**Resonator guitar**

**Who and why**
- Blues and slide players who perform without an amplifier and are drowned out by other instruments.
- They want a six-string resonator guitar: the strings drive a thin sounding diaphragm instead of a wooden top.

**Market**
- 2,000 a year, at a middle price.

**Playing**
- Clearly louder than an ordinary flat-top guitar.
- Suits both fretting and slide: strings 2 to 3.5 mm above fret 12 at pitch, and settable when each guitar is built.
- At least 12 frets clear of the body.
- Outer strings at least 50 mm apart at the bridge.
- The picking hand may lean over the bridge with up to 150 N without muting the sound.
- Tunes with finger and thumb, and stays where it is left.
- Played on the knee or on a standard strap.

**Loads**
- Standard steel-string sets, 0.012 to 0.054 inch, pull about 750 N together at pitch.
- Must survive 850 N, for strings tuned sharp.

**Size and mass**
- Fits a case with 1,120 x 400 x 125 mm inside, ready to play.
- No more than 4.5 kg.

**Environment and upkeep**
- Goes from heated rooms to damp outdoor stages. The body must not crack, swell or come unglued.
- Strings, tuners and diaphragm can be replaced from guitar-trade stock with hand tools.
- The neck's bow can be corrected with a hand tool.

**Maker**
- An instrument maker with a full woodworking shop, sheet-metal and machining shops and a finishing room. Outside suppliers offer casting, moulding, plating, stamping and stock guitar hardware.

**Design reasoning**

**What the strings ask for**

Three loads shape the guitar. The first is the pull, 750 N all the time and 850 N at worst. It tries to fold the neck forward and squash the body lengthwise. The second is the strings' press on the diaphragm. With a bend of about 7 degrees over the saddle, that is 750 x sin 7° = 91 N, or 104 N at 850 N. The third is 150 N from the player's hand, which must never reach the diaphragm.

So the guitar needs a light moving part, a stiff frame and a shell that mostly holds air.

**One cone or three**

Three 6 inch cones would fit: two side by side take 305 mm. But that means three cones to make and seat, and a bridge to join them. At a middle price I take one cone of the trade's 9.5 inch size, 241.3 mm, so replacements are in stock. It opens toward the back, and its crown carries the bridge directly. A cone opening forward would need a separate frame to carry the strings' load to its rim.

**A shell that ignores the weather**

A wooden body would be lighter, but it moves with moisture. I choose brass C260, 0.8 mm, soldered and nickel plated. The shell is about 0.35 m² of sheet: 0.35 m² x 0.8 mm x 8.5 g/cm³ = 2.4 kg. Sheet of 1.0 mm would add 0.6 kg and take the guitar from 4.06 to about 4.7 kg, over the limit.

The body is 467 mm long, 363 mm wide and 78 mm deep. The neck joins at fret 14 on a 648 mm scale, which puts the bridge 174 mm from the tail. A joint at fret 12 would bring it to 139 mm. The cone's well would then reach within 16 mm of the tail, where the 26 mm tail block has to stand, so the body would have to grow.

**Carrying the pull past a large hole**

The simplest neck joint is a block at the heel and nothing more. But the cone's opening leaves less than 60 mm of thin sheet on either side, which buckles easily. Instead, a maple stick of 20 x 30 mm runs from the heel to the tail, under the well.

The strings are highest at the saddle, 21 mm above the top, and the stick's middle lies 41 mm below it. If the stick took everything, it would see 850 N x 62 mm = 53 N·m there. Over a section modulus of 3,000 mm³ that is 18 MPa, plus 1.4 MPa of compression, which is low for maple: it breaks near 100 MPa, or about 60 MPa under years of load. Two screws hold the stick to the well's ledge, and two beech posts prop it from the back.

The tailpiece hooks over the tail edge, so its screw carries little of the pull. A maple tail block backs the band there and passes load to the stick's end. Under the fingerboard, five screws clamp the top to another maple block.

**Seating and freeing the cone**

The cone is 0.23 mm aluminium 5052-H32 with a 14.6 degree flank. Two steps near the rim act as bellows, so the middle moves as a piston. It lies loose on the ledge of a well of 244.5 mm bore, with 1.6 mm to spare all round. Its rim curls up at R2 and the well's corner is R1.6, so the rim sits flat and can't climb.

A maple biscuit, 60 mm across, and a 3 mm maple saddle stand on the crown. Cone, biscuit and saddle weigh about 51 g. Thinner sheet would be livelier, but I keep the reserve against collapse.

A pierced and domed brass cover protects the cone and lets its sound out. Its 66 mm opening clears the biscuit by 3 mm. A brass hand rest bridges the saddle and stands on the cover, so the palm's weight goes into the body. The cone's rear drives the air inside, which sounds through two f-holes.

**Setting the string height**

The neck leans back 1.5 degrees, and a tapered rosewood wedge, 1.6 to 3.8 mm thick, fills the gap under the fingerboard. Under tension I expect the neck to lift the strings 0.6 mm at fret 12, and the cone to sink 0.6 mm, which takes back half of that. The result is an estimated 2.3 mm on the treble side and 2.8 mm on the bass side.

Builds vary, so the stick is packed with 3 mm plywood shims, picked from 0.5 to 5.5 mm. A change of 2.5 mm over about 405 mm turns the neck 0.35 degrees, or 0.9 mm at fret 12. The fitter trims the heel to match.

The neck is mahogany with a 442 mm rosewood fingerboard and 19 frets. A two-way truss rod lies under the board, with its 4 mm key socket behind a small cover on the head.

**Making 2,000 a year**

- **Top, back, cover, hand rest, tailpiece:** laser blanks formed in press tools, then trimmed, and pierced where they have holes. This saves blanking dies. It asks for generous bends, sloped walls and holes cut after forming.
- **Side band:** a laser-cut strip, rolled, with its seam hidden under the heel. Its outline is therefore made of arcs and tangent straights.
- **Well and cone:** spun, which needs round corners, no undercuts and a flat to clamp.
- **Shell joints:** plain flanges lap 5 mm inside the band, with 0.15 mm for solder.
- **Solid-wood pieces:** sawn and routed, with inside corners no tighter than the cutter.
- **Flat trim, plywood pads and shims:** laser or die cut from sheet.

**Bought parts**

Tuners (three to a plate, 16:1), truss rod, fret wire, strings, strap button and screws are bought. One string's 125 N on a 6 mm roller needs 125 x 3.7 / 16 = 29 N·mm at the button before friction, and the worm holds it.

**Order of assembly**

1. Solder well, top, band and back, then polish and plate. No wood is inside yet.
2. Glue the stick into the heel, then build up the neck with rod, fingerboard, frets, nut and tuners.
3. Pass the two blocks in through the well and glue them.
4. Slide the stick in, trim the heel, screw down the fingerboard, and fit shims and ledge screws. Glue dots over the fingerboard screws.
5. Wedge and glue the posts.
6. Join saddle, biscuit and cone, and seat them in the middle of the well.
7. Fit cover, tailpiece, button and strings.

**Check against the brief**

- **Louder than a flat-top:** to be tested.
- **String height 2 to 3.5 mm:** estimated 2.3 to 2.8 mm; to be tested at pitch. Settable by shims.
- **Frets clear of the body:** met, 14 where 12 are asked.
- **String spread at the bridge:** met, 55 mm against at least 50 mm.
- **150 N hand load:** to be tested. The strings pass about 3 mm under the rest's skirt, and the cover's inner edge stands only 2.3 mm above the cone as drawn. The cover's sag under the palm has to be worked out against both gaps.
- **Tuning:** met by the 16:1 worm. Its 29 N·mm is 1.4 N at each edge of the 21 mm button, which stays light even if friction triples it.
- **Knee:** met; the waist narrows the body from 363 to 227 mm and rests on the thigh.
- **Strap:** met with one button at the tail; the strap's other end is tied at the head.
- **850 N pull:** to be tested. The stick has ample reserve, 19 MPa against 60 MPa. The tailpiece's fold is estimated at 171 MPa, so it needs half-hard brass, good for about 250 MPa. The cone is estimated to yield at 164 N, against 104 N.
- **Case:** met. 1,013 mm long with the button, 363 mm wide, and 112 mm from hand rest to tuner buttons, in a space of 1,120 x 400 x 125 mm.
- **Mass:** met, 4.06 kg of the 4.5 kg allowed. The 0.44 kg left has to cover solder, plating and the spread in sheet and wood.
- **Weather:** the brass shell doesn't swell; the glued wood inside is to be tested.
- **Upkeep:** met for strings and tuners; stock cones are still to be tried for height and for room over the ledge's screw heads. With strings and tailpiece off, eight screws free the cover and the cone lifts out. The truss rod corrects the neck's bow.
- **Middle price:** not costed; tooling, plating and hand fitting have to be priced for 2,000 a year.

Weak spots remain. If the cone is seated against one side of the well, the biscuit's gap to the cover falls from 3 to 1.4 mm, and the cone's outer step can come within 0.15 mm of a ledge screw's head. Both ledge screws must therefore move about 1 mm inward before release. The ball ends clear the cover by only about 1.8 mm at pitch. The thin band under the tailpiece relies on a well-bedded tail block. The cone's rim has no seal but its own contact.

design.py (build123d, millimetres) builds the pieces and their assembly, and ends with product, the parts list, where each made piece names the folder of its shop programs. Its other words: bodies: what moves as one, the first standing still; joins: how the copies of a body hold; joints: a tree, each at 0 in the pose drawn; couples: gears, screws, belts and cables; cables: drawn only; order: each copy with the way it comes from, and how far; show: about six seconds of the product at work; stands: false if it is held, hung or bolted down; yearly: how many are made in a year; spec: the ratings, loads, sizes and flows of such a product. Part 1 of 2:

FILE: design.py
"""Metal-body resonator guitar with one cone and a biscuit bridge.

Guitar axes: x toward the treble side, y from the tail to the head, z out of the top.
"""
from math import atan, cos, degrees, pi, radians, sin, sqrt, tan

from build123d import *


SCALE, FRETS, BODY_FRET = 648, 19, 14
COMPENSATION, SADDLE_T = 2.5, 3  # the strings leave the saddle's front face so far beyond the scale

# Body
SHEET, SOLDER_GAP, SEAM_GAP, GLUE_GAP = 0.8, 0.15, 0.1, 0.1
BODY_L, EDGE_R = 467, 4
BODY_CORNERS = [(43, 0, 230), (185, 26, 117), (179, 192, 230), (110, 304, 36), (131, 369, 105), (132, 451, 75), (44, BODY_L, 140)]  # x, y, radius
BODY_DEPTH, BACK_R, LAP = 78, 8000, 5
BAND_END = 68.5  # the band's rear edge behind the top
FLANGE_INSET = SHEET + SOLDER_GAP  # top and back lap inside the band; solder fills the step, and is dressed smooth
NUT_Y = SCALE * (1 - 2 ** (-BODY_FRET / 12))  # from the body's edge
BRIDGE_Y = BODY_L + NUT_Y - SCALE - COMPENSATION - SADDLE_T / 2
RECESS_R, RECESS = 131.5, 1
F_AT, F_LIP, F_SINK = (71.5, 379), 1.2, 0.7  # middle of an f-hole; width and depth of its rolled edge
F_BLADE = [(-16.3, 54.3), (-13, 56.2), (-5, 54.5), (2, 48.3), (6, 36), (7, 19), (6.7, 9), (5.7, 6), (0.7, 3.7), (-5.2, 2), (-6.8, 4), (-4.7, 14), (-3.7, 30), (-5, 42.3), (-9.3, 50.8), (-14.3, 53.2)]
F_EYES = [((-24.2, 52.7), 9), ((13, 5.5), 4)]

# Resonator
WELL_BORE, WELL_MOUTH, WELL_DEPTH, WELL_BEND = 244.5, 216, 22, 1.6
CONE_D = 241.3  # the standard 9.5 inch cone
CONE_T, CONE_H, CONE_BEND = 0.23, 26, 0.8  # 0.009 inch sheet
CONE_STEPS = [(104, 6.5), (117, 4.5)]  # radius and height of the bellows' steps; the flank runs right out to the first
CONE_CURL, CONE_LIP = 2, 2.5  # the rim curls up more widely than the well's corner, so the wall locates it
BISCUIT_D, BISCUIT_CHAMFER = 60, 1
BISCUIT_T = 9
SADDLE_L, SADDLE_SLOT, SADDLE_Z = 59, 2.5, 21
SADDLE_TILT, SADDLE_SLOPE = 1, 5  # at pitch the strings clear fret 12 by 2.8 (bass) to 2.3 (treble); the notches fall toward the tail
BISCUIT_Z = CONE_H - WELL_DEPTH
COVER_R, DOME_R, COVER_HOLE = 131, 122.5, 66
COVER_T, DOME_RISE = RECESS, 7
DOME_SPHERE = (DOME_R**2 + DOME_RISE**2) / (2 * DOME_RISE)
SCREW_CIRCLE, COVER_SCREWS, GROUPS = 126.5, 8, 16
BIG_DIAMOND = [(115, 0), (108, 4.9), (97, 0), (108, -4.9)]
SMALL_DIAMOND = [(75, 0), (71.2, 2), (67.5, 0), (71.2, -2)]
RAY = [(101, 10.3), (97.5, 12.6), (82.5, 5.6), (86.5, 3.7)]
REST_L, REST_W, REST_END_W, REST_DRAFT = 79, 39, 28, 8
REST_T, REST_H, REST_SKIRT = 1.5, 22, 4.5
FEET_L, FEET_W = 107, 34

# Tailpiece
TAIL_T, TAIL_SLOPE, TAIL_BEND, TAIL_LEG = 2, 6, 3, 50  # the slope follows the strings' pull
TAIL_W, TAIL_STEM = 50, [(22, 15), (14.5, 28), (13.7, 45), (15.8, 64.5), (20.5, 76.5)]
TAIL_ARC_Y, TAIL_HEAD_W, TAIL_HEAD_R = 5, 66, (80, 112)  # the head lies between two arcs about one centre
TAIL_RIDGES = [(77, 0), (87, 2), (95, 2), (100, 0), (102, 0), (105.5, 1.4), (109, 0)]  # radius, height
TAIL_RIB = [(4, 3, -0.5), (7, 7.5, 1.3), (14, 10, 2.2), (30, 9.3, 2.2), (46, 8.8, 2.2), (62, 10.5, 2.2), (76, 15.5, 2.1), (86, 21, 1.7), (94, 23, 1)]  # y, half width, height
KEYHOLE_R, KEYHOLE_D, KEYHOLE_SLOT, KEYHOLE_L = 85, 5.8, 2, 6.5
BUTTON_H, BUTTON_Z = 10, -37

# Frame inside the body
STICK_W, STICK_H, TENON_R = 20, 30, 4.5
TAIL_BLOCK, BOARD_BLOCK, BLOCK_CHAMFER = (44, 26, 50), (62, 84, 18), 2.5
SHIM_T = 3  # the fitter picks each shim from 0.5 to 5.5 thick to suit the neck's angle
STICK_Z, STICK_END = -WELL_DEPTH - SHEET - SHIM_T, SHEET + TAIL_BLOCK[1] + SHIM_T
WINDOW_W, WINDOW_Z = STICK_W + 1, (STICK_Z - STICK_H - 1.5, STICK_Z + TENON_R + 1.5)  # for the stick, in the band
LEDGE_SCREW_R = 112.5
POST_D, POST_AT, PAD_D, PAD_T = 16, 65, 40, 6
POST_L = BACK_R - SHEET - PAD_T - sqrt(POST_AT**2 + (BACK_R - BODY_DEPTH - STICK_Z + STICK_H) ** 2) - 0.04

# Neck: y from the body's edge, z from the face under the fingerboard
NECK_ANGLE, NECK_RISE, HEEL_H = 1.5, 1.6, 69  # the angle allows for the neck's rise under the strings' pull
NUT_W, NUT_T, END_W, BOARD_L = 45, 5, 59, 442
END_Y, HEAD_Y = NUT_Y - BOARD_L, NUT_Y + NUT_T
NECK_BACK = [(-50, 86), (33, 80), (41, 18), (HEAD_Y + 2, 14.8), (HEAD_Y + 55, 62)]  # y, depth
NECK_BACK_R, FLARE, FLARE_END = (16, 30, 45), 0.014, HEAD_Y + 32
MORTISE_L, MORTISE_R, TENON_END_R = 30, 7.5, 8
MORTISE_H = (NECK_RISE - STICK_Z + STICK_H) * cos(radians(NECK_ANGLE))
BINDING = 1.5
BOARD_T, BOARD_R = 6.5, 305
FRET_H, TANG_T, TANG_H, TANG_END = 1, 0.6, 1.5, 0.3
SLOT_W, SLOT_DEPTH = 0.58, 1.8  # the standard 0.023 inch slot for fret wire
DOT_D, DOT_EDGE, STAR_R, STAR_FRET = 6.5, 9.5, (9.4, 3.6), 3
INLAY_T, INLAY_GAP = 1.5, 0.2
ROD_L, ROD_W, ROD_H, ROD_BARREL, ROD_Y = 320, 6, 9, 14, NUT_Y + 2
TROUGH_W, TROUGH_END = 8, HEAD_Y + 24  # lets a ball-end hexagon key in

# Head: y from the nut, z from its face
HEAD_ANGLE, HEAD_T = 12, 19
HEAD_NECK, HEAD_SIDE, HEAD_TAPER, HEAD_SIDE_END = 23.1, (27, 33), 3, 146
HEAD_SHOULDER, HEAD_CROWN = (33, 160), [(26, 167.5), (11, 169.5), (0, 175)]
SLOT_INSET, HEAD_SLOT_W, HEAD_SLOT_Y, RAMP_Y, RAMP_ANGLE, RAMP_D, RAMP_L = 15.5, 11, (35, 143), 22, 40, 10, 28
ROD_COVER_W, ROD_COVER_L, ROD_COVER_R, ROD_COVER_T = 27, 35, 6.5, 2
ROD_COVER_SCREWS = [(0, 31.5), (-8.2, 5.5), (8.2, 5.5)]
BADGE_Y, BADGE_T = 155, 0.8

# Tuners, bought: z from the head's side into it, x toward the head's rear
TUNER_Y, TUNER_PITCH, RATIO, MODULE = 89.5, 35, 16, 0.7
ROLLER_D, ROLLER_L, WORM_OFF, WORM_UP = 6, 23.5, 8.8, 5.4
PLATE_W, PLATE_L, PLATE_T, PLATE_SCREWS = 16, 110, 1.2, (-51, -17.5, 17.5, 51)
KEY_TURNS = {-1: (-30, -50, -50), 1: (20, -12, -12)}

# Holes for the screws
TAP_PILOT, TAP_CLEAR, TAP_WOOD_PILOT = 2.2, 3.4, 2  # 2.9 tapping screws in sheet and wood
BOARD_PILOT, BOARD_CLEAR, BOARD_SINK = 1.8, 3, 5.2  # 2.5 wood screws
BUTTON_PILOT, BUTTON_CLEAR, BAND_HOLE = 2.8, 4.5, 6  # 4 wood screw
ROD_COVER_CLEAR, ROD_COVER_SINK = 2.4, 4

# Strings, bass to treble; cone and tailpiece are drawn unloaded, and settle 0.6 and 2 mm at pitch
GAUGES, NUT_SPREAD, SADDLE_SPREAD = (1.37, 1.07, 0.81, 0.64, 0.41, 0.3), 37.5, 55
NUT_Z, NUT_SLOPE = BOARD_T + FRET_H + 0.4, HEAD_ANGLE
NOTCH, NOTCH_PLAY = 0.7, 0.1  # depth of a string's notch in nut and saddle, and its width over the gauge
BALL_D, BALL_L, STRING_PULL = 4, 3, 750

GUITAR = Pos(0, 0, TAIL_T + BUTTON_H) * Rot(90, 0, 0)
BRIDGE = Pos(0, BRIDGE_Y)
NECK = Pos(0, BODY_L, NECK_RISE) * Rot(-NECK_ANGLE, 0, 0)
HEAD = Pos(0, HEAD_Y) * Rot(-HEAD_ANGLE, 0, 0)  # on the neck
TAIL = Rot(TAIL_SLOPE, 0, 0)
BOTTOM, TOP = (Align.CENTER, Align.CENTER, Align.MIN), (Align.CENTER, Align.CENTER, Align.MAX)


def fret_y(n):
    return NUT_Y - SCALE * (1 - 2 ** (-n / 12))


def half_width(y):
    return (NUT_W + (END_W - NUT_W) * (NUT_Y - y) / BOARD_L) / 2


def drop(x):
    """How far the fingerboard's radius falls away at x."""
    return BOARD_R - sqrt(BOARD_R**2 - x * x)


def dots(*frets, pair=False):
    ys = [(fret_y(n - 1) + fret_y(n)) / 2 for n in frets]
    return [Vector(x, y, BOARD_T - drop(x) - INLAY_T) for y in ys for x in ((DOT_EDGE - half_width(y), half_width(y) - DOT_EDGE) if pair else (0,))]


def spread(width):
    return [width * (k / 5 - 0.5) for k in range(6)]


def notches(width, shift=0.0):
    """Place, floor and width of each string's notch, in a crown whose summit lies so far toward the bass side."""
    return [(x, drop(shift) - drop(x + shift), gauge + NOTCH_PLAY) for x, gauge in zip(spread(width), GAUGES)]


def notched(crown, seats):
    """A crown's section with the strings' notches, which are square as the saw leaves them."""
    with BuildSketch() as section:
        add(crown)
        for x, floor, width in seats:
            with Locations((x, floor)):
                Rectangle(width, 3 * NOTCH, align=(Align.CENTER, Align.MIN), mode=Mode.SUBTRACT)
    return section.face()


def drilled(d, depth):
    """The room that a twist drill leaves below z = 0."""
    with BuildPart() as hole:
        with BuildSketch(Plane.XZ):
            Polygon((0, 1), (0, -depth - 0.3 * d), (d / 2, -depth), (d / 2, 1), align=None)
        revolve(axis=Axis.Z)
    return hole.part


def side_x(y):
    return HEAD_SIDE[0] + (y - HEAD_SIDE[1]) * tan(radians(HEAD_TAPER))


def tuner(side):
    """A tuner unit's place on the head; side -1 is the bass side."""
    return Pos(side * side_x(TUNER_Y), TUNER_Y, -HEAD_T / 2) * Rot(0, 0, -side * HEAD_TAPER) * Location(Plane((0, 0, 0), (0, 0, -1), (-side, 0, 0)))


def ramp(side):
    """The place of the groove that leads the outer string down into a slot; z runs along it."""
    start = Pos(side * (side_x(RAMP_Y) - SLOT_INSET), RAMP_Y) * Rot(0, 0, -side * HEAD_TAPER)
    return start * Pos(0, 0, RAMP_D / 2 / cos(radians(RAMP_ANGLE))) * Rot(-90 - RAMP_ANGLE, 0, 0)


BOARD_SCREWS = dots(15, 19, pair=True) + dots(17)
DOTS = dots(5, 7, 9, 12) + BOARD_SCREWS
TOP_HOLES = [((NECK * Pos(p)).position.X, (NECK * Pos(p)).position.Y) for p in BOARD_SCREWS]
COVER_HOLES = PolarLocations(SCREW_CIRCLE, COVER_SCREWS, 180 / COVER_SCREWS).local_locations
LEDGE_HOLES = [(0, -LEDGE_SCREW_R), (0, LEDGE_SCREW_R)]
KEYHOLES = [(x, TAIL_ARC_Y + sqrt(KEYHOLE_R**2 - x * x)) for x in spread(SADDLE_SPREAD)]


# ---------------------------------------------------------------- body

def body_plan(inset=0.0):
    corners = [(-x, y, r) for x, y, r in BODY_CORNERS[::-1]] + BODY_CORNERS
    with BuildSketch() as plan:
        Polygon(*[c[:2] for c in corners], align=None)
        for x, y, r in corners:
            fillet(plan.vertices().sort_by_distance((x, y, 0))[0], r)
        if inset:
            offset(amount=-inset)
    return plan.face()


def f_holes(grow=0.0):
    """Both f-holes: a blade and two eyes, turned half round and mirrored."""
    blade = Edge.make_spline([Vector(p) for p in F_BLADE], periodic=True)
    with BuildSketch() as half:
        with BuildLine():
            Spline([blade @ (k / 80) + (blade % (k / 80)).cross(Vector(0, 0, -grow)) for k in range(80)], periodic=True)
        make_face()
        for at, d in F_EYES:
            with Locations(at):
                Circle(d / 2 + grow)
    treble = [Pos(F_AT) * Rot(0, 0, turn) * face for turn in (0, 180) for face in half.faces().sort_by(SortBy.AREA)]
    return treble + [face.mirror(Plane.YZ) for face in treble]


def top_form(inset, depth):
    """All that lies behind the top's outer (inset 0) or inner face."""
    plan, dimples = body_plan(FLANGE_INSET + inset), list(zip(f_holes(F_LIP), f_holes(-0.1)))
    with BuildPart() as form:
        extrude(Pos(0, 0, -depth) * plan, depth - inset, dir=(0, 0, 1))
        fillet(form.edges().group_by(Axis.Z)[-1], EDGE_R - inset)
        with Locations((0, BRIDGE_Y, -RECESS - inset)):
            Cone(RECESS_R + 0.4 * inset, RECESS_R + 0.4 * inset + 2 * RECESS, 2 * RECESS, align=BOTTOM, mode=Mode.SUBTRACT)
        for rim, hole in dimples:
            loft([Pos(0, 0, -inset) * rim, Pos(0, 0, -F_SINK - inset) * hole], ruled=True, mode=Mode.SUBTRACT)
    return form.part


def make_top():
    outer, inner, holes = top_form(0, EDGE_R + LAP), top_form(SHEET, 20), f_holes()
    with BuildPart() as top:
        add(outer)
        add(inner, mode=Mode.SUBTRACT)
        for hole in holes:
            extrude(hole, 3, both=True, mode=Mode.SUBTRACT)
        with Locations(BRIDGE):
            Hole(WELL_BORE / 2, 5)
            with Locations(*COVER_HOLES):
                Hole(TAP_PILOT / 2, 5)
        with Locations(*TOP_HOLES):
            Hole(BOARD_CLEAR / 2, 5)
    return top.part


def back_form(inset, rim):
    """All that lies within the back's outer (inset 0) or inner face."""
    plan = body_plan(FLANGE_INSET + inset)
    with BuildPart() as form:
        extrude(Pos(0, 0, rim) * plan, BODY_DEPTH, dir=(0, 0, -1))
        with Locations((0, BRIDGE_Y, BACK_R - BODY_DEPTH)):
            Sphere(BACK_R - inset, rotation=(0, 90, 0), mode=Mode.INTERSECT)
        fillet(form.faces().filter_by(GeomType.SPHERE).edges(), EDGE_R - inset)
    return form.part


def make_back():
    outer, inner = back_form(0, LAP - BAND_END), back_form(SHEET, -50)
    with BuildPart() as back:
        add(outer)
        add(inner, mode=Mode.SUBTRACT)
    return back.part


def make_side_band():
    outer, inner = body_plan(), body_plan(SHEET)
    with BuildPart() as band:
        with BuildSketch(Plane.XY.offset(-BAND_END)):
            add(outer)
            add(inner, mode=Mode.SUBTRACT)
            with Locations((0, BODY_L)):
                Rectangle(SEAM_GAP, 5, mode=Mode.SUBTRACT)  # seam under the heel
        extrude(amount=BAND_END - EDGE_R)
        with Locations((0, BODY_L, WINDOW_Z[0])):
            Box(WINDOW_W, 5, WINDOW_Z[1] - WINDOW_Z[0], align=BOTTOM, mode=Mode.SUBTRACT)
        with Locations(Plane.XZ * Pos(0, BUTTON_Z)):
            Hole(BAND_HOLE / 2, 3)
    return band.part


# ---------------------------------------------------------------- resonator

def spun(inside, thickness):
    """A wall of even thickness on the right of a profile in x and z."""
    with BuildPart() as shell:
        with BuildSketch(Plane.XZ):
            with BuildLine():
                add(inside)
                offset(amount=thickness, side=Side.RIGHT)
            make_face()
        revolve(axis=Axis.Z)
    return shell.part


def well_profile():
    floor, flange = -WELL_DEPTH, -RECESS - SHEET
    return FilletPolyline((WELL_MOUTH / 2, floor), (WELL_BORE / 2, floor), (WELL_BORE / 2, flange), (COVER_R, flange), radius=[WELL_BEND, WELL_BEND + SHEET])


def make_sound_well():
    pan = spun(well_profile(), SHEET)
    with BuildPart() as well:
        add(pan)
        with Locations(*COVER_HOLES):
            Hole(TAP_PILOT / 2, 5)
        with Locations(*LEDGE_HOLES):
            Hole(TAP_CLEAR / 2, 30)
    return well.part


def cone_profile():
    """The cone's underside, from the rim to the screw hole in its crown."""
    (r1, h1), (r2, h2) = CONE_STEPS
    crown = CONE_H - CONE_T
    return FilletPolyline((CONE_D / 2, CONE_LIP), (CONE_D / 2, 0), (r2, 0), (r2, h2), (r1, h2), (r1, h1), (BISCUIT_D / 2, crown), (TAP_CLEAR / 2, crown),
                          radius=[CONE_CURL, *[CONE_BEND] * 5])


def make_cone():  # smooth, with a stepped bellows at the rim
    return spun(cone_profile(), CONE_T)


def make_biscuit():
    with BuildPart() as biscuit:
        Cylinder(BISCUIT_D / 2, BISCUIT_T, align=BOTTOM)
        chamfer(biscuit.edges().sort_by(Axis.Z)[-1], BISCUIT_CHAMFER)
        with Locations((0, 0, BISCUIT_T)):
            Box(2 * BISCUIT_D, SADDLE_T + GLUE_GAP, SADDLE_SLOT, align=TOP, mode=Mode.SUBTRACT)
        Hole(TAP_WOOD_PILOT / 2)
    return biscuit.part


SADDLE_FOOT = BISCUIT_Z + BISCUIT_T - SADDLE_SLOT
SADDLE_SHIFT = BOARD_R * sin(radians(SADDLE_TILT))
SADDLE_TOP = Pos(0, SADDLE_Z - SADDLE_FOOT, -SADDLE_T / 2) * Rot(SADDLE_SLOPE, 0, 0)  # the strings stop at the front face
SADDLE_NOTCHES = notches(SADDLE_SPREAD, SADDLE_SHIFT)


def saddle_crown():
    with BuildSketch() as crown:
        Rectangle(SADDLE_L, 2 * SADDLE_Z)
        with Locations((-SADDLE_SHIFT, NOTCH + drop(SADDLE_SHIFT) - BOARD_R)):
            Circle(BOARD_R, mode=Mode.INTERSECT)
    return crown.face()


def make_saddle():
    section = notched(saddle_crown(), SADDLE_NOTCHES)
    with BuildPart() as saddle:
        Box(SADDLE_L + 1, SADDLE_Z, SADDLE_T, align=(Align.CENTER, Align.MIN, Align.CENTER))
        extrude(SADDLE_TOP * section, 2 * SADDLE_T, both=True, mode=Mode.INTERSECT)
    return saddle.part


def cover_profile(inner=COVER_HOLE / 2, outer=COVER_R):
    """The cover's underside: a shallow dome and a flat rim."""
    height = DOME_RISE - DOME_SPHERE + sqrt(DOME_SPHERE**2 - inner**2)
    with BuildLine() as line:
        RadiusArc((inner, height - RECESS), (DOME_R, -RECESS), DOME_SPHERE)
        Line((DOME_R, -RECESS), (outer, -RECESS))
        fillet(line.vertices().sort_by(Axis.X)[-2], 8)
    return Wire(line.edges())


def cover_piercings():
    with BuildSketch() as group:
        for outline in (BIG_DIAMOND, SMALL_DIAMOND, RAY, [(r, -s) for r, s in RAY[::-1]]):
            Polygon(*outline, align=None)
        fillet(group.vertices(), 0.4)
    return [Rot(0, 0, 360 * k / GROUPS) * face for k in range(GROUPS) for face in group.faces()]


def cover_shell(*radii):
    line = cover_profile(*radii)
    with BuildPart() as shell:
        with BuildSketch(Plane.XZ):
            with BuildLine():
                add([line, Pos(0, COVER_T) * line])
                for end in (0, 1):
                    Line(line @ end, line @ end + (0, COVER_T))
            make_face()
        revolve(axis=Axis.Z)
    return shell.part


def make_cover_plate():
    shell, piercings = cover_shell(), cover_piercings()
    with BuildPart() as cover:
        add(shell)
        extrude(piercings, 2 * DOME_RISE, both=True, mode=Mode.SUBTRACT)
        with Locations(*COVER_HOLES):
            Hole(TAP_CLEAR / 2, 5)
    return cover.part


def rest_plan(grow):
    x, y = REST_L / 2 + grow, REST_END_W / 2 + grow
    with BuildSketch() as barrel:
        with BuildLine():
            for s in (1, -1):
                Line((s * x, -s * y), (s * x, s * y))
                ThreePointArc((s * x, s * y), (0, s * (REST_W / 2 + grow)), (-s * x, s * y))
        make_face()
        fillet(barrel.vertices(), 4.5 + grow)
    return barrel.face()


def rest_form(inset):
    """All that lies under the hand rest's outer (inset 0) or inner face."""
    levels = [Pos(0, 0, z) * rest_plan((REST_H - z) * tan(radians(REST_DRAFT)) - inset) for z in (-5, REST_H - inset)]
    with BuildPart() as form:
        with Locations((0, 0, -10)):
            Box(FEET_L + 50, FEET_W + 70, 20, align=BOTTOM)
        with Locations((0, 0, -DOME_SPHERE)):  # the feet follow the cover's dome
            Sphere(DOME_SPHERE + REST_T - inset, rotation=(0, 90, 0), mode=Mode.INTERSECT)
        loft(levels, ruled=True)
        fillet(form.edges().group_by(Axis.Z)[-1], 3.5 - inset)
        fillet(form.faces().filter_by(GeomType.SPHERE).sort_by(SortBy.AREA)[-1].inner_wires()[0].edges(), 1.6 + inset)
    return form.part


def make_hand_rest():
    outer, inner, top = rest_form(0), rest_form(REST_T), rest_plan(1.2)
    with BuildPart() as rest:
        add(outer)
        add(inner, mode=Mode.SUBTRACT)
        with BuildSketch():
            add(top)
            RectangleRounded(FEET_L, FEET_W, 7.5)
        extrude(amount=2 * REST_H, both=True, mode=Mode.INTERSECT)
        with BuildSketch(Plane.XZ) as arch:  # the strings pass under the skirt
            right = [(REST_L / 2 - 2 * REST_T + (REST_H - z) * tan(radians(REST_DRAFT)), z) for z in (-5, REST_H - REST_SKIRT)]
            Polygon(*right, *[(-x, z) for x, z in right[::-1]], align=None)
            fillet(arch.vertices().group_by(Axis.Y)[-1], 3)
        extrude(amount=REST_W, both=True, mode=Mode.SUBTRACT)
    return rest.part

# ---------------------------------------------------------------- tailpiece

def tail_form(lift, length=150, width=110, leg=70):
    """All that lies under the tailpiece's inner (lift 0) or outer face."""
    lean = tan(radians(TAIL_SLOPE))
    fold = lift * (lean - 1 / cos(radians(TAIL_SLOPE)))
    with BuildPart() as form:
        with BuildSketch(Plane.YZ) as side:
            Polygon((fold, lift), (fold - (leg + lift) * lean, -leg), (length, -leg), (length, lift), align=None)
            fillet(side.vertices().sort_by_distance((0, 0, 0))[0], TAIL_BEND + lift)
        extrude(amount=width / 2, both=True)
        with BuildSketch(Plane.YZ.shift_origin((0, TAIL_ARC_Y, lift)).rotated((0, 0, -30))) as ridges:
            Polygon(*TAIL_RIDGES, (TAIL_RIDGES[-1][0], -1), (TAIL_RIDGES[0][0], -1), align=None)
            fillet(ridges.vertices().filter_by(lambda v: v.Y > 1), 4)
        revolve(axis=Axis((0, TAIL_ARC_Y, 0), (0, 0, 1)), revolution_arc=60)
        for y, half, height in TAIL_RIB:
            with BuildSketch(Plane.XZ.offset(-y)):
                with BuildLine():
                    rib = ThreePointArc((-half - 2, lift - 1), (0, lift + height), (half + 2, lift - 1))
                    Line(rib @ 0, rib @ 1)
                make_face()
        loft()
    return form.part


def tail_outline():
    (inner, outer), x = TAIL_HEAD_R, TAIL_HEAD_W / 2
    arc = lambda r, x: (x, TAIL_ARC_Y + sqrt(r * r - x * x))
    with BuildSketch() as plan:
        with BuildLine():
            Line((0, -20), (TAIL_W / 2, -20))
            Line((TAIL_W / 2, -20), (TAIL_W / 2, 2))
            Spline((TAIL_W / 2, 2), *TAIL_STEM, arc(inner, x - 6), tangents=[(0, 1), (1, -0.35)])
            Polyline(arc(inner, x - 6), arc(inner, x), arc(outer, x))
            RadiusArc(arc(outer, x), arc(outer, 0), -outer)
            mirror(about=Plane.YZ)
        make_face()
        for side in (1, -1):
            for r, corner in ((outer, 11), (inner, 3.5)):
                fillet(plan.vertices().sort_by_distance((*arc(r, side * x), 0))[0], corner)
    return plan.face()


def keyholes():
    with BuildSketch() as keyhole:
        Circle(KEYHOLE_D / 2)
        with Locations((0, KEYHOLE_D / 2)):
            Circle(KEYHOLE_SLOT / 2)
        make_hull()
        SlotCenterPoint((0, KEYHOLE_L / 2), (0, KEYHOLE_L - KEYHOLE_SLOT / 2), KEYHOLE_SLOT)
    return [Pos(at) * keyhole.face() for at in KEYHOLES]


def make_tailpiece():
    outer, inner, outline, holes = tail_form(TAIL_T), tail_form(0, 160, 120, 80), tail_outline(), keyholes()
    with BuildPart() as tailpiece:
        add(outer)
        add(inner, mode=Mode.SUBTRACT)
        extrude(outline, 2 * TAIL_LEG, both=True, mode=Mode.INTERSECT)
        extrude(holes, 10, both=True, mode=Mode.SUBTRACT)
        with BuildSketch(Plane.XZ):  # the leg on the tail
            RectangleRounded(TAIL_W + 0.4, 2 * TAIL_LEG, 15)
            Rectangle(2 * TAIL_HEAD_W, 20)
        extrude(amount=2 * TAIL_HEAD_R[1], both=True, mode=Mode.INTERSECT)
        with Locations(TAIL.inverse() * Location(Plane.XZ) * Pos(0, BUTTON_Z)):
            Hole(BUTTON_CLEAR / 2, 5)
    return tailpiece.part


def make_strap_button():  # bought
    with BuildPart() as button:
        with BuildSketch(Plane.XZ) as section:
            Polygon((2.2, 0), (6, 0), (6, 1.5), (4, 4), (4, 6), (7, 8), (7, BUTTON_H), (4, BUTTON_H), (2.2, BUTTON_H - 1.8), align=None)
            fillet(section.vertices().filter_by(lambda v: v.X > 3.9 and 1 < v.Y < 9), 1)
        revolve(axis=Axis.Z)
    return button.part


def make_ball_end():  # comes on the string
    with BuildPart() as ball:
        Cylinder(BALL_D / 2, BALL_L, rotation=(0, 90, 0))
        Cylinder(BALL_D / 4, BALL_L, rotation=(0, 90, 0), mode=Mode.SUBTRACT)
    return ball.part


# ---------------------------------------------------------------- frame inside the body

STICK_DRILLING = [(BRIDGE * Pos(x, y, STICK_Z), TAP_WOOD_PILOT, 20) for x, y in LEDGE_HOLES]  # place, diameter, depth


def stick_side():
    """The stick's outline in y and z. The tenon's foot and end lie at the neck's angle, and seat on the mortise's floor and end wall."""
    floor, tenon = STICK_Z - STICK_H, [(NECK * Pos(0, MORTISE_L, z)).position for z in (-MORTISE_H, -GLUE_GAP)]
    with BuildSketch() as side:
        Polygon((STICK_END, floor), (BODY_L, floor), *[(p.Y, p.Z) for p in tenon], (BODY_L, NECK_RISE - GLUE_GAP), (BODY_L, STICK_Z), (STICK_END, STICK_Z), align=None)
        fillet(side.vertices().sort_by_distance((BODY_L, STICK_Z, 0))[0], TENON_R)
    return side.face()


def make_neck_stick():
    side = stick_side()
    with BuildPart() as stick:
        extrude(Plane.YZ * side, STICK_W / 2, both=True)
        fillet(stick.faces().sort_by(Axis.Y)[-1].edges().filter_by(Plane.YZ), TENON_END_R)
        add([at * drilled(d, depth) for at, d, depth in STICK_DRILLING], mode=Mode.SUBTRACT)
    return stick.part


def make_shim():
    with BuildPart() as shim:
        Box(STICK_W, STICK_W, SHIM_T, align=BOTTOM)
        Hole(TAP_CLEAR / 2)
    return shim.part


FLANGE_Y, FLANGE_END = FLANGE_INSET + SHEET + GLUE_GAP, -EDGE_R - LAP - 0.5  # the blocks' seats


def make_tail_block():  # backs the band and the top's edge where the tailpiece bears
    width, thick, height = TAIL_BLOCK
    floor, face = -SHEET - height, SHEET + thick
    with BuildPart() as block:
        with BuildSketch(Plane.YZ) as side:
            Polygon((SHEET, floor), (face, floor), (face, -SHEET), (FLANGE_Y, -SHEET), (FLANGE_Y, FLANGE_END), (SHEET, FLANGE_END), align=None)
            chamfer(side.vertices().sort_by_distance((FLANGE_Y, -SHEET, 0))[0], BLOCK_CHAMFER)
        extrude(amount=width / 2, both=True)
        with Locations(Plane.XZ * Pos(0, BUTTON_Z)):
            Hole(BUTTON_PILOT / 2, face)
    return block.part


BLOCK_Y = BODY_L - FLANGE_Y - BOARD_BLOCK[1] / 2
BLOCK_HOLES = [(x, y - BLOCK_Y) for x, y in TOP_HOLES]


def make_fingerboard_block():  # backs the top's edge where the heel bears
    with BuildPart() as block:
        Box(*BOARD_BLOCK, align=TOP)
        chamfer(block.edges().group_by(Axis.Z)[-1].sort_by(Axis.Y)[-1], BLOCK_CHAMFER)  # clears the top's rounded edge
        with Locations(*BLOCK_HOLES):
            Hole(BOARD_PILOT / 2)
    return block.part


def make_post():
    with BuildPart() as post:
        Cylinder(POST_D / 2, POST_L, align=BOTTOM)
    return post.part


def make_pad():
    with BuildPart() as pad:
        Cylinder(PAD_D / 2, PAD_T, align=BOTTOM)
    return pad.part


# ---------------------------------------------------------------- neck

def neck_carve():
    """The neck's back: half ovals from the heel along the shaft, flaring out into the head."""
    depths = FilletPolyline(*NECK_BACK, radius=list(NECK_BACK_R)).wire()
    turns = [radians(-22.5 + 225 * k / 16) for k in range(17)]
    sections = []
    for k in range(56):
        y, depth, _ = depths @ (k / 55)
        half = half_width(y) + FLARE * max(0, y - NUT_Y) ** 2
        oval = Edge.make_spline([Vector(half * cos(t), y, -depth * sin(t)) for t in turns], parameters=turns)
        sections.append(Wire([oval, Edge.make_line(oval @ 1, oval @ 0)]))
    return Solid.make_loft(sections)


def head_outline():
    with BuildSketch() as plan:
        with BuildLine():
            Polyline((0, 0), (HEAD_NECK, 0), HEAD_SIDE, (side_x(HEAD_SIDE_END), HEAD_SIDE_END), HEAD_SHOULDER, HEAD_CROWN[0])
            ThreePointArc(*HEAD_CROWN)
            mirror(about=Plane.YZ)
        make_face()
        fillet(plan.vertices().group_by(Axis.Y)[-1] + plan.vertices().group_by(Axis.Y)[-2], 3)
    return plan.face()


def head_slots():
    middle = sum(HEAD_SLOT_Y) / 2
    with BuildSketch() as slots:
        for side in (1, -1):
            with Locations(Pos(side * (side_x(middle) - SLOT_INSET), middle) * Rot(0, 0, -side * HEAD_TAPER)):
                RectangleRounded(HEAD_SLOT_W, HEAD_SLOT_Y[1] - HEAD_SLOT_Y[0], 4.5)
    return slots.faces()


def neck_pockets():
    """Outline and depth of the stick's mortise, the truss rod's channel, and the trough for its key."""
    pocket = lambda width, start, end, r: Pos(0, (start + end) / 2) * RectangleRounded(width, end - start, r).face()
    return [(pocket(STICK_W + GLUE_GAP, -12, MORTISE_L, MORTISE_R), MORTISE_H),
            (pocket(ROD_W + 0.1, ROD_Y - ROD_L - 0.1, ROD_Y, 2.6), ROD_H),
            (pocket(TROUGH_W, ROD_Y - ROD_BARREL - 3, TROUGH_END, 3), ROD_H + 1)]


def neck_blank():
    """The neck as carved, before any slot or hole."""
    carve, outline = neck_carve(), head_outline()
    with BuildPart() as keep:
        add(carve)
        with Locations((0, FLARE_END, 0)):
            Box(300, 300, 300, align=(Align.CENTER, Align.MIN, Align.CENTER))
    with BuildPart() as blank:
        with BuildSketch(Plane.YZ):
            Polygon((0, 0), (HEEL_H * tan(radians(NECK_ANGLE)), -HEEL_H), (HEAD_Y, -HEEL_H), (HEAD_Y, 0), align=None)
        extrude(amount=END_W, both=True)
        extrude(HEAD * outline, HEAD_T, dir=-Plane(HEAD).z_dir)
        add(keep.part, mode=Mode.INTERSECT)
    return blank.part


# Holes for the rollers, the tuner screws and the rod cover's screws: place, diameter, depth
NECK_DRILLING = ([(HEAD * tuner(side) * Pos(0, k * TUNER_PITCH) * Rot(180, 0, 0), ROLLER_D + 0.5, ROLLER_L + 1) for side in (-1, 1) for k in (-1, 0, 1)]
                 + [(HEAD * tuner(side) * Pos(0, y) * Rot(180, 0, 0), 1.5, 7.5) for side in (-1, 1) for y in PLATE_SCREWS]
                 + [(HEAD * Pos(at), 1.4, 9) for at in ROD_COVER_SCREWS])


def make_neck():
    blank, slots, pockets = neck_blank(), head_slots(), neck_pockets()
    with BuildPart() as neck:
        add(blank)
        for outline, depth in pockets:
            extrude(outline, depth, dir=(0, 0, -1), mode=Mode.SUBTRACT)
        extrude([HEAD * slot for slot in slots], 2 * HEAD_T, both=True, mode=Mode.SUBTRACT)
        with BuildSketch(Plane(HEAD * ramp(1)), Plane(HEAD * ramp(-1))):
            SlotCenterPoint((0, -RAMP_D), (0, 0), RAMP_D)
        extrude(amount=RAMP_L, mode=Mode.SUBTRACT)
        add([at * drilled(d, depth) for at, d, depth in NECK_DRILLING], mode=Mode.SUBTRACT)
    return neck.part


def board_plan(inset, start=END_Y, end=NUT_Y):
    right = [(half_width(start) - inset, start + inset), (half_width(end) - inset, end)]
    return Face(Wire.make_polygon(right + [(-x, y) for x, y in right[::-1]]))


def star_outline(gap=0.0):
    with BuildSketch() as star:
        Polygon(*[Vector(0, STAR_R[k % 2]).rotate(Axis.Z, 36 * k) for k in range(10)], align=None)
        fillet(star.vertices().sort_by_distance((0, 0, 0))[5:], 0.55)  # tips as round as the cutter
        if gap:
            offset(amount=-gap)
    return star.face()


def fret_slot(length, width, depth):
    """A strip across the board, whose floor follows the board's radius."""
    with BuildPart() as slot:
        Box(length, width, 2 * BOARD_T, align=BOTTOM)
        with Locations((0, 0, BOARD_T - BOARD_R)):
            Cylinder(BOARD_R - depth, 10, rotation=(90, 0, 0), mode=Mode.SUBTRACT)
            Cylinder(BOARD_R + 0.2, 10, rotation=(90, 0, 0), mode=Mode.INTERSECT)
    return slot.part


def make_fingerboard():
    plan, star, slot = board_plan(BINDING), star_outline(), fret_slot(END_W, SLOT_W, SLOT_DEPTH)
    with BuildPart() as board:
        extrude(plan, BOARD_T + 1, dir=(0, 0, 1))
        with Locations((0, 0, BOARD_T - BOARD_R)):
            Cylinder(BOARD_R, 2 * BOARD_L, rotation=(90, 0, 0), mode=Mode.INTERSECT)
        with Locations(*[(0, fret_y(n)) for n in range(1, FRETS + 1)]):
            add(slot, mode=Mode.SUBTRACT)
        extrude(Pos(dots(STAR_FRET)[0]) * star, BOARD_T, dir=(0, 0, 1), mode=Mode.SUBTRACT)
        with Locations(*DOTS):
            Cylinder(DOT_D / 2, BOARD_T, align=BOTTOM, mode=Mode.SUBTRACT)
        with Locations(*BOARD_SCREWS):
            CounterSinkHole(BOARD_CLEAR / 2, BOARD_SINK / 2, BOARD_T, 90)
    return board.part


def make_fingerboard_wedge():  # fills the gap between board and top
    plan = Pos(0, BODY_L) * board_plan(0, end=0)
    with BuildPart() as wedge:
        extrude(plan, 5, dir=(0, 0, 1))
        split(bisect_by=Plane(NECK), keep=Keep.BOTTOM)
        with Locations(*TOP_HOLES):
            Hole(BOARD_CLEAR / 2)
    return wedge.part


def make_side_binding():
    length = BOARD_L - BINDING - 0.05
    with BuildPart() as strip:
        with BuildSketch():
            Polygon((0, 0), (length, 0), (length, BOARD_T - drop(NUT_W / 2)), (0, BOARD_T - drop(END_W / 2)), align=None)
        extrude(amount=BINDING / 2, both=True)
    return strip.part


def make_end_binding():
    with BuildPart() as strip:
        with BuildSketch():
            Rectangle(END_W, 2 * BOARD_T, align=(Align.CENTER, Align.MIN))
            with Locations((0, BOARD_T - BOARD_R)):
                Circle(BOARD_R, mode=Mode.INTERSECT)
        extrude(amount=BINDING)
    return strip.part


def make_fret(n):  # bought: radiused fret wire with a 2 x 1 crown; the tang's barbs, 0.95 across, bite into the slot's walls and are left off
    half = half_width(fret_y(n))
    tang = fret_slot(2 * (half - BINDING - TANG_END), TANG_T, TANG_H)
    centre, edge = Axis((0, 0, BOARD_T - BOARD_R), (0, 1, 0)), BOARD_T - drop(half)
    with BuildPart() as fret:
        with BuildSketch(Plane(Pos(centre.position) * Rot(0, -7, 0) * Pos(0, 0, BOARD_R) * Location(Plane.YZ))):
            Circle(FRET_H)
            split(bisect_by=Plane.XZ, keep=Keep.BOTTOM)
        revolve(axis=centre, revolution_arc=14)
        with BuildSketch(Plane.XZ):  # bevelled ends
            Polygon((half + 0.6, edge - 1), (half - 1.8, edge + 3), (1.8 - half, edge + 3), (-half - 0.6, edge - 1), align=None)
        extrude(amount=2 * FRET_H, both=True, mode=Mode.INTERSECT)
        add(tang)
    return fret.part


def make_dot():
    with BuildPart() as dot:
        Cylinder((DOT_D - INLAY_GAP) / 2, INLAY_T, align=BOTTOM)
    return dot.part


def make_star():
    outline = star_outline(INLAY_GAP / 2)
    with BuildPart() as star:
        extrude(outline, INLAY_T, dir=(0, 0, 1))
    return star.part


NUT_L, NUT_TOP = NUT_W + 0.5, Pos(0, 0, NUT_Z) * Rot(90 - NUT_SLOPE, 0, 0)  # the top falls toward the head, so the strings stop at the front face
NUT_NOTCHES = notches(NUT_SPREAD)


def nut_crown():
    with BuildSketch() as crown:
        Rectangle(NUT_L, 3 * NUT_Z)
        with Locations((0, NOTCH - BOARD_R)):
            Circle(BOARD_R, mode=Mode.INTERSECT)
        fillet(crown.vertices().group_by(Axis.Y)[-1], 1.5)
    return crown.face()


def make_nut():
    section = notched(nut_crown(), NUT_NOTCHES)
    with BuildPart() as nut:
        Box(NUT_L + 1, NUT_T, 2 * NUT_Z, align=(Align.CENTER, Align.MIN, Align.MIN))
        extrude(NUT_TOP * section, 2 * NUT_T, both=True, mode=Mode.INTERSECT)
    return nut.part


def make_rod_cover():
    with BuildPart() as cover:
        with BuildSketch():
            with Locations((0, ROD_COVER_L - ROD_COVER_R)):
                Circle(ROD_COVER_R)
            with Locations((0, 0.5)):
                Rectangle(ROD_COVER_W, 1, align=(Align.CENTER, Align.MIN))
            make_hull()
        extrude(amount=ROD_COVER_T)
        with Locations(*[(x, y, ROD_COVER_T) for x, y in ROD_COVER_SCREWS]):
            CounterSinkHole(ROD_COVER_CLEAR / 2, ROD_COVER_SINK / 2, ROD_COVER_T, 90)
    return cover.part


def make_head_plate():  # left blank
    with BuildPart() as plate:
        with BuildSketch() as shield:
            RectangleRounded(23, 22, 5)
            for turn in (0, 180):
                Polygon((-4, 8), (4, 8), (7.5, 14.5), (0, 16), (-7.5, 14.5), align=None, rotation=turn)
            fillet(shield.vertices().filter_by(lambda v: abs(v.Y) > 14), 0.8)
        extrude(amount=BADGE_T)
    return plate.part


# ---------------------------------------------------------------- bought units and screws

def make_truss_rod_bar():
    with BuildPart() as bar:
        with Locations((ROD_BARREL + 0.3, 0, 0)):
            Box(ROD_L - ROD_BARREL - 0.3, ROD_W, ROD_H, align=(Align.MIN, Align.CENTER, Align.MIN))
        fillet(bar.edges().filter_by(Axis.Z).group_by(Axis.X)[-1], 2.7)
        with Locations((ROD_BARREL + 10.3, 0, 0)):
            Box(ROD_L - ROD_BARREL - 20.3, ROD_W, ROD_H - 3, align=(Align.MIN, Align.CENTER, Align.MIN), mode=Mode.SUBTRACT)
        with Locations((ROD_L / 2, 0, 3)):
            Cylinder(2.53, ROD_L - 4, rotation=(0, 90, 0), mode=Mode.SUBTRACT)
    return bar.part


def make_truss_rod_screw():
    with BuildPart() as rod:
        Cylinder(3.5, ROD_BARREL, rotation=(0, 90, 0), align=BOTTOM)
        Cylinder(2.5, ROD_L - 3, rotation=(0, 90, 0), align=BOTTOM)
        with BuildSketch(Plane.YZ):
            RegularPolygon(2, 6, major_radius=False)  # socket for a 4 mm hexagon key
        extrude(amount=8, mode=Mode.SUBTRACT)
    return rod.part


def make_tuner_plate(side):
    with BuildPart() as plate:
        with BuildSketch():
            RectangleRounded(PLATE_W, PLATE_L, 5)
            with GridLocations(0, TUNER_PITCH, 1, 3):
                Circle(2.55, mode=Mode.SUBTRACT)
            with Locations(*[(0, y) for y in PLATE_SCREWS]):
                Circle(2.4 / 2, mode=Mode.SUBTRACT)
        extrude(amount=-PLATE_T)
        for x in (-PLATE_W / 2, PLATE_W / 2 - 1.6):  # ears that carry the worms
            with BuildSketch(Plane.YZ.offset(x)):
                with Locations(*[(k * TUNER_PITCH - side * WORM_OFF, -WORM_UP) for k in (-1, 0, 1)]):
                    Circle(3.3)
                    Rectangle(6.6, WORM_UP - PLATE_T, align=(Align.CENTER, Align.MIN))
                    Circle(1.55, mode=Mode.SUBTRACT)
            extrude(amount=1.6)
    return plate.part


def make_tuner_key():
    lead, pitch_r = pi * MODULE, WORM_OFF - MODULE * RATIO / 2
    root, tip, ear = pitch_r - 1.25 * MODULE, pitch_r + MODULE, PLATE_W / 2
    with BuildPart() as turn:  # one turn of the worm's groove
        with BuildSketch(Plane.XZ):
            Polygon((root, -0.33), (tip + 0.2, -0.98), (tip + 0.2, 0.98), (root, 0.33), align=None)
        sweep(path=Helix(lead, lead, pitch_r, mode=Mode.PRIVATE), is_frenet=True)
    with BuildPart() as key:
        Cylinder(tip, 2 * ear - 3.4, rotation=(0, 0, 90))
        for k in range(-2, 2):
            add(Pos(0, 0, k * lead) * turn.part, mode=Mode.SUBTRACT)
        Cylinder(1.5, 2 * ear + 1)
        with BuildSketch(Plane.XZ) as cap:  # domed collar on the worm's end
            Polygon((0, -ear - 3), (3.8, -ear - 2), (3.8, -ear - 0.1), (0, -ear - 0.1), align=None)
            fillet(cap.vertices().group_by(Axis.X)[-1].sort_by(Axis.Y)[0], 2)
        revolve(axis=Axis.Z)
        with Locations((0, 0, ear + 0.1)):
            Cylinder(2.2, 16, align=BOTTOM)
        with BuildSketch(Plane.XZ):
            with Locations((0, 28)):
                Ellipse(10.5, 7)
        extrude(amount=3, both=True)
        fillet(key.edges().filter_by(GeomType.ELLIPSE), 0.7)
    return key.part


def make_tuner_roller():
    pitch_r = MODULE * RATIO / 2
    with BuildPart() as roller:
        with BuildSketch(Plane.XY.offset(-WORM_UP)):
            Circle(pitch_r - 1.25 * MODULE)
            with PolarLocations(pitch_r, RATIO):
                Polygon((-1.2, -0.55), (0, -0.45), (MODULE, -0.17), (MODULE, 0.17), (0, 0.45), (-1.2, 0.55), align=None)
        extrude(amount=1.75, both=True)
        Cylinder(2.5, WORM_UP, align=TOP)
        with Locations((0, 0, -PLATE_T - 0.1)):
            Cylinder(4, WORM_UP - PLATE_T, align=TOP)
        with Locations((0, 0, -WORM_UP - 1.75)):
            Cylinder(3.3, 2.2, align=TOP)  # the wheel's screw
        fillet(roller.edges().sort_by(Axis.Z)[0], 1.8)
        with Locations((0, 0, -WORM_UP - 4)):
            Box(7, 0.8, 2, mode=Mode.SUBTRACT)
        with Locations((0, 0, 0.05)):
            Cylinder(ROLLER_D / 2, ROLLER_L, align=BOTTOM)
        Cylinder(2.5, 1)
        with Locations((0, 0, SLOT_INSET)):
            Cylinder(1, ROLLER_D, rotation=(0, 90, 0), mode=Mode.SUBTRACT)  # string hole
    return roller.part

def make_screw(d, length, head=None):
    """A countersunk wood screw, or with head = (diameter, height) a pan-head tapping screw."""
    crown = [(head[0] / 2, head[1] / 2), (head[0] / 3, head[1]), (0, head[1])] if head else [(0, 0)]
    seat = [(d / 2, 0), (head[0] / 2, 0)] if head else [(d / 2, -d / 2), (d, 0)]
    with BuildPart() as screw:
        with BuildSketch(Plane.XZ) as section:
            Polygon((0, -length), (d / 15, -length), (d / 2, (0.8 if head else 1.2) * d - length), *seat, *crown, align=None)
            if head:
                fillet(section.vertices().filter_by(lambda v: v.X > 0.1 and v.Y > 0.1), head[1] / 2)
        revolve(axis=Axis.Z)
        with Locations((0, 0, crown[-1][1])):
            for turn in (0, 90):
                Box(d, d / 5, 0.6 * d, rotation=(0, 0, turn), mode=Mode.SUBTRACT)
    return screw.part


def make_washer():  # ISO 7089 M3
    with BuildPart() as washer:
        Cylinder(7 / 2, 0.5, align=BOTTOM)
        Hole(3.2 / 2)
    return washer.part


# ---------------------------------------------------------------- assembly

ON_BRIDGE, ON_NECK, ON_TAIL = GUITAR * BRIDGE, GUITAR * NECK, GUITAR * TAIL
ON_HEAD, ON_END = ON_NECK * HEAD, GUITAR * Location(Plane.XZ) * Pos(0, BUTTON_Z)
ON_SADDLE = ON_BRIDGE * Pos(0, 0, SADDLE_FOOT) * Rot(90, 0, 0)
ROD = ON_NECK * Pos(0, ROD_Y, -ROD_H) * Rot(0, 0, -90)
PADS = [ON_BRIDGE * Pos(0, 0, BACK_R - BODY_DEPTH) * Rot(s * degrees(POST_AT / (BACK_R - PAD_T - POST_L)), 0, 0) * Pos(0, 0, SHEET + 0.02 - BACK_R) for s in (-1, 1)]
SHIMS = [*[ON_BRIDGE * Pos(x, y, STICK_Z) for x, y in LEDGE_HOLES], GUITAR * Pos(0, STICK_END, STICK_Z - STICK_H / 2) * Rot(90, 0, 0)]
BALLS = [ON_TAIL * Pos(x, y + KEYHOLE_L - 1, TAIL_RIDGES[1][1] - BALL_D / 2 - 0.02) for x, y in KEYHOLES]
BINDINGS = [ON_NECK * Pos(s * (half_width(END_Y) - BINDING / 2), END_Y + BINDING + 0.02) * Rot(0, 0, s * degrees(atan((END_W - NUT_W) / 2 / BOARD_L))) * Location(Plane.YZ) for s in (-1, 1)]
UNITS = {side: [ON_HEAD * tuner(side) * Pos(0, -side * k * TUNER_PITCH) * Rot(0, 0, 90 + 90 * side) for k in (-1, 0, 1)] for side in (-1, 1)}
KEYS = {side: [at * Pos(0, WORM_OFF, -WORM_UP) * Rot(turn, 0, 0) * Location(Plane((0, 0, 0), (0, -1, 0), (-side, 0, 0))) for at, turn in zip(UNITS[side], KEY_TURNS[side])] for side in UNITS}
ROLLERS = {side: [at * Rot(0, 0, turn / RATIO) for at, turn in zip(UNITS[side], KEY_TURNS[side])] for side in UNITS}

if __name__ == "__main__":
    key, roller, dot, ball, post, pad, binding = make_tuner_key(), make_tuner_roller(), make_dot(), make_ball_end(), make_post(), make_pad(), make_side_binding()
    short_screw, ledge_screw, tuner_screw = make_screw(2.9, 6.5, (5.5, 2.4)), make_screw(2.9, 19, (5.5, 2.4)), make_screw(2.2, 8, (4.2, 1.8))
    board_screw, rod_cover_screw, shim = make_screw(2.5, 20), make_screw(2, 10), make_shim()
    fret = lambda n: ON_NECK * Pos(0, fret_y(n)) * make_fret(n)
    assembly = Compound(children=[
        GUITAR * make_top(),  # Top-1
        GUITAR * make_side_band(),  # Side band-1
        GUITAR * make_back(),  # Back-1
        ON_BRIDGE * make_sound_well(),  # Sound well-1
        ON_BRIDGE * Pos(0, 0, -WELL_DEPTH) * make_cone(),  # Cone-1
        ON_BRIDGE * Pos(0, 0, BISCUIT_Z) * make_biscuit(),  # Biscuit-1
        ON_SADDLE * make_saddle(),  # Saddle-1
        ON_BRIDGE * Pos(0, 0, BISCUIT_Z - CONE_T - 0.5) * make_washer(),  # Biscuit washer-1
        ON_BRIDGE * Pos(0, 0, BISCUIT_Z - CONE_T - 0.5) * Rot(180, 0, 0) * short_screw,  # Biscuit screw-1
        ON_BRIDGE * make_cover_plate(),  # Cover plate-1
        ON_BRIDGE * Pos(0, 0, DOME_RISE) * make_hand_rest(),  # Hand rest-1
        *[ON_BRIDGE * at * short_screw for at in COVER_HOLES],  # Cover screw
        ON_TAIL * make_tailpiece(),  # Tailpiece-1
        *[at * ball for at in BALLS],  # Ball end
        ON_END * Pos(0, 0, TAIL_T) * make_strap_button(),  # Strap button-1
        ON_END * Pos(0, 0, TAIL_T + BUTTON_H) * make_screw(4, 35),  # Button screw-1
        GUITAR * make_neck_stick(),  # Neck stick-1
        *[at * shim for at in SHIMS],  # Shim
        *[ON_BRIDGE * Pos(x, y, -WELL_DEPTH) * ledge_screw for x, y in LEDGE_HOLES],  # Ledge screw
        GUITAR * make_tail_block(),  # Tail block-1
        GUITAR * Pos(0, BLOCK_Y, -SHEET) * make_fingerboard_block(),  # Fingerboard block-1
        *[at * pad for at in PADS],  # Pad
        *[at * Pos(0, 0, PAD_T) * post for at in PADS],  # Post
        ON_NECK * make_neck(),  # Neck-1
        ROD * make_truss_rod_bar(),  # Truss rod bar-1
        ROD * Pos(0, 0, 3) * make_truss_rod_screw(),  # Truss rod screw-1
        ON_NECK * make_fingerboard(),  # Fingerboard-1
        GUITAR * make_fingerboard_wedge(),  # Fingerboard wedge-1
        *[at * binding for at in BINDINGS],  # Side binding
        ON_NECK * Pos(0, END_Y + BINDING) * Rot(90, 0, 0) * make_end_binding(),  # End binding-1
        *[ON_NECK * Pos(at) * Pos(0, 0, -0.1) * board_screw for at in BOARD_SCREWS],  # Fingerboard screw
        *[ON_NECK * Pos(at) * dot for at in DOTS],  # Dot
        ON_NECK * Pos(dots(STAR_FRET)[0]) * make_star(),  # Star-1
        fret(1),  # Fret 1-1
        fret(2),  # Fret 2-1
        fret(3),  # Fret 3-1
        fret(4),  # Fret 4-1
        fret(5),  # Fret 5-1
        fret(6),  # Fret 6-1
        fret(7),  # Fret 7-1
        fret(8),  # Fret 8-1
        fret(9),  # Fret 9-1
        fret(10),  # Fret 10-1
        fret(11),  # Fret 11-1
        fret(12),  # Fret 12-1
        fret(13),  # Fret 13-1
        fret(14),  # Fret 14-1
        fret(15),  # Fret 15-1
        fret(16),  # Fret 16-1
        fret(17),  # Fret 17-1
        fret(18),  # Fret 18-1
        fret(19),  # Fret 19-1
        ON_NECK * Pos(0, NUT_Y) * make_nut(),  # Nut-1
        ON_HEAD * make_rod_cover(),  # Rod cover-1
        *[ON_HEAD * Pos(x, y, ROD_COVER_T) * rod_cover_screw for x, y in ROD_COVER_SCREWS],  # Rod cover screw
        ON_HEAD * Pos(0, BADGE_Y) * make_head_plate(),  # Head plate-1
        ON_HEAD * tuner(-1) * make_tuner_plate(-1),  # Bass tuner plate-1
        *[at * key for at in KEYS[-1]],  # Bass key
        *[at * roller for at in ROLLERS[-1]],  # Bass roller
        ON_HEAD * tuner(1) * make_tuner_plate(1),  # Treble tuner plate-1
        *[at * key for at in KEYS[1]],  # Treble key
        *[at * roller for at in ROLLERS[1]],  # Treble roller
        *[ON_HEAD * tuner(s) * Pos(0, y, -PLATE_T) * Rot(180, 0, 0) * tuner_screw for s in (-1, 1) for y in PLATE_SCREWS],  # Tuner screw
    ])


def point(place, *p):
    return [round(v, 3) for v in (place * Pos(*p or (0, 0, 0))).position]


def way(place, *v):
    return [round(c, 5) for c in (place * Pos(*v)).position - place.position]


def copies(name, count):
    return [f"{name}-{k + 1}" for k in range(count)]


def string(k):
    """String k, from its ball over tailpiece, saddle and nut, round its roller and into the roller's hole."""
    side, n = (-1, k) if k < 3 else (1, 5 - k)
    r, (x, y), (nut_x, floor, _) = GAUGES[k] / 2, KEYHOLES[k], NUT_NOTCHES[k]
    roller = ON_HEAD * tuner(side) * Pos(0, -side * (n - 1) * TUNER_PITCH, SLOT_INSET)
    lead = -3.2 * r if n else 3.5  # the outer strings are wound inward, clear of the slot's edge
    coil = [roller * Pos(0, 0, (1 - q / 6) * lead) * Rot(0, 0, 90 * q * side) for q in range(7)]
    corners = [point(BALLS[k]), point(ON_TAIL, x, y + KEYHOLE_L, TAIL_T + TAIL_RIDGES[1][1] + r),
               *[point(ON_SADDLE * SADDLE_TOP, x, SADDLE_NOTCHES[k][1] + r, at) for at in (SADDLE_T, 0)],
               *[point(ON_NECK * Pos(0, NUT_Y) * NUT_TOP, nut_x, floor + r, -at) for at in (0, NUT_T)], point(coil[0], -ROLLER_D / 2 - r, 0, 0)]
    spans = [(Vector(a), Vector(b) - Vector(a)) for a, b in zip(corners, corners[1:])]
    through = [["guitar", list(a + along.normalized() * s), list(along.normalized())] for a, along in spans for s in (0.4, along.length - 0.4)]
    through += [["guitar", point(at, -ROLLER_D / 2 - r, 0, 0), way(at, 0, -side, 0)] for at in coil[1:]]
    through += [[f"{SIDES[side].lower()} roller {n + 1}", point(roller), way(roller, 0, side, 0)]]
    return {"d": GAUGES[k], "finish": "bronze" if k < 4 else "steel", "through": through}


SIDES = {-1: "Bass", 1: "Treble"}
TUNERS = [(side, name, name.lower(), n) for side, name in SIDES.items() for n in (1, 2, 3)]
FRET_COPIES = [f"Fret {n}-1" for n in range(1, FRETS + 1)]
FRONT, REAR, UP, DOWN = [0, -1, 0], [0, 1, 0], [0, 0, 1], [0, 0, -1]
ON_BOARD, ON_FACE = way(ON_NECK, 0, 0, 1), way(ON_HEAD, 0, 0, 1)
PLATED = {"material": "brass C260", "finish": "chrome"}  # the plating is mirror-polished nickel
LACQUER = "#2e140c mahogany"
PEARL, CREAM = {"material": "acrylic", "finish": "#dcdde2 plastic"}, {"material": "ABS", "finish": "#f0ecd8 plastic"}
TUNER_UNIT = {side: {"bought": f"guitar tuning machine plate, three, 16:1, 6 mm steel rollers, {hand}", "material": "steel", "finish": "chrome"} for side, hand in ((-1, "left"), (1, "right"))}
TRUSS_ROD = {"bought": "two-way truss rod 320 mm, 6 x 9, hexagon key 4", "material": "steel", "finish": "steel", "grams": 48}
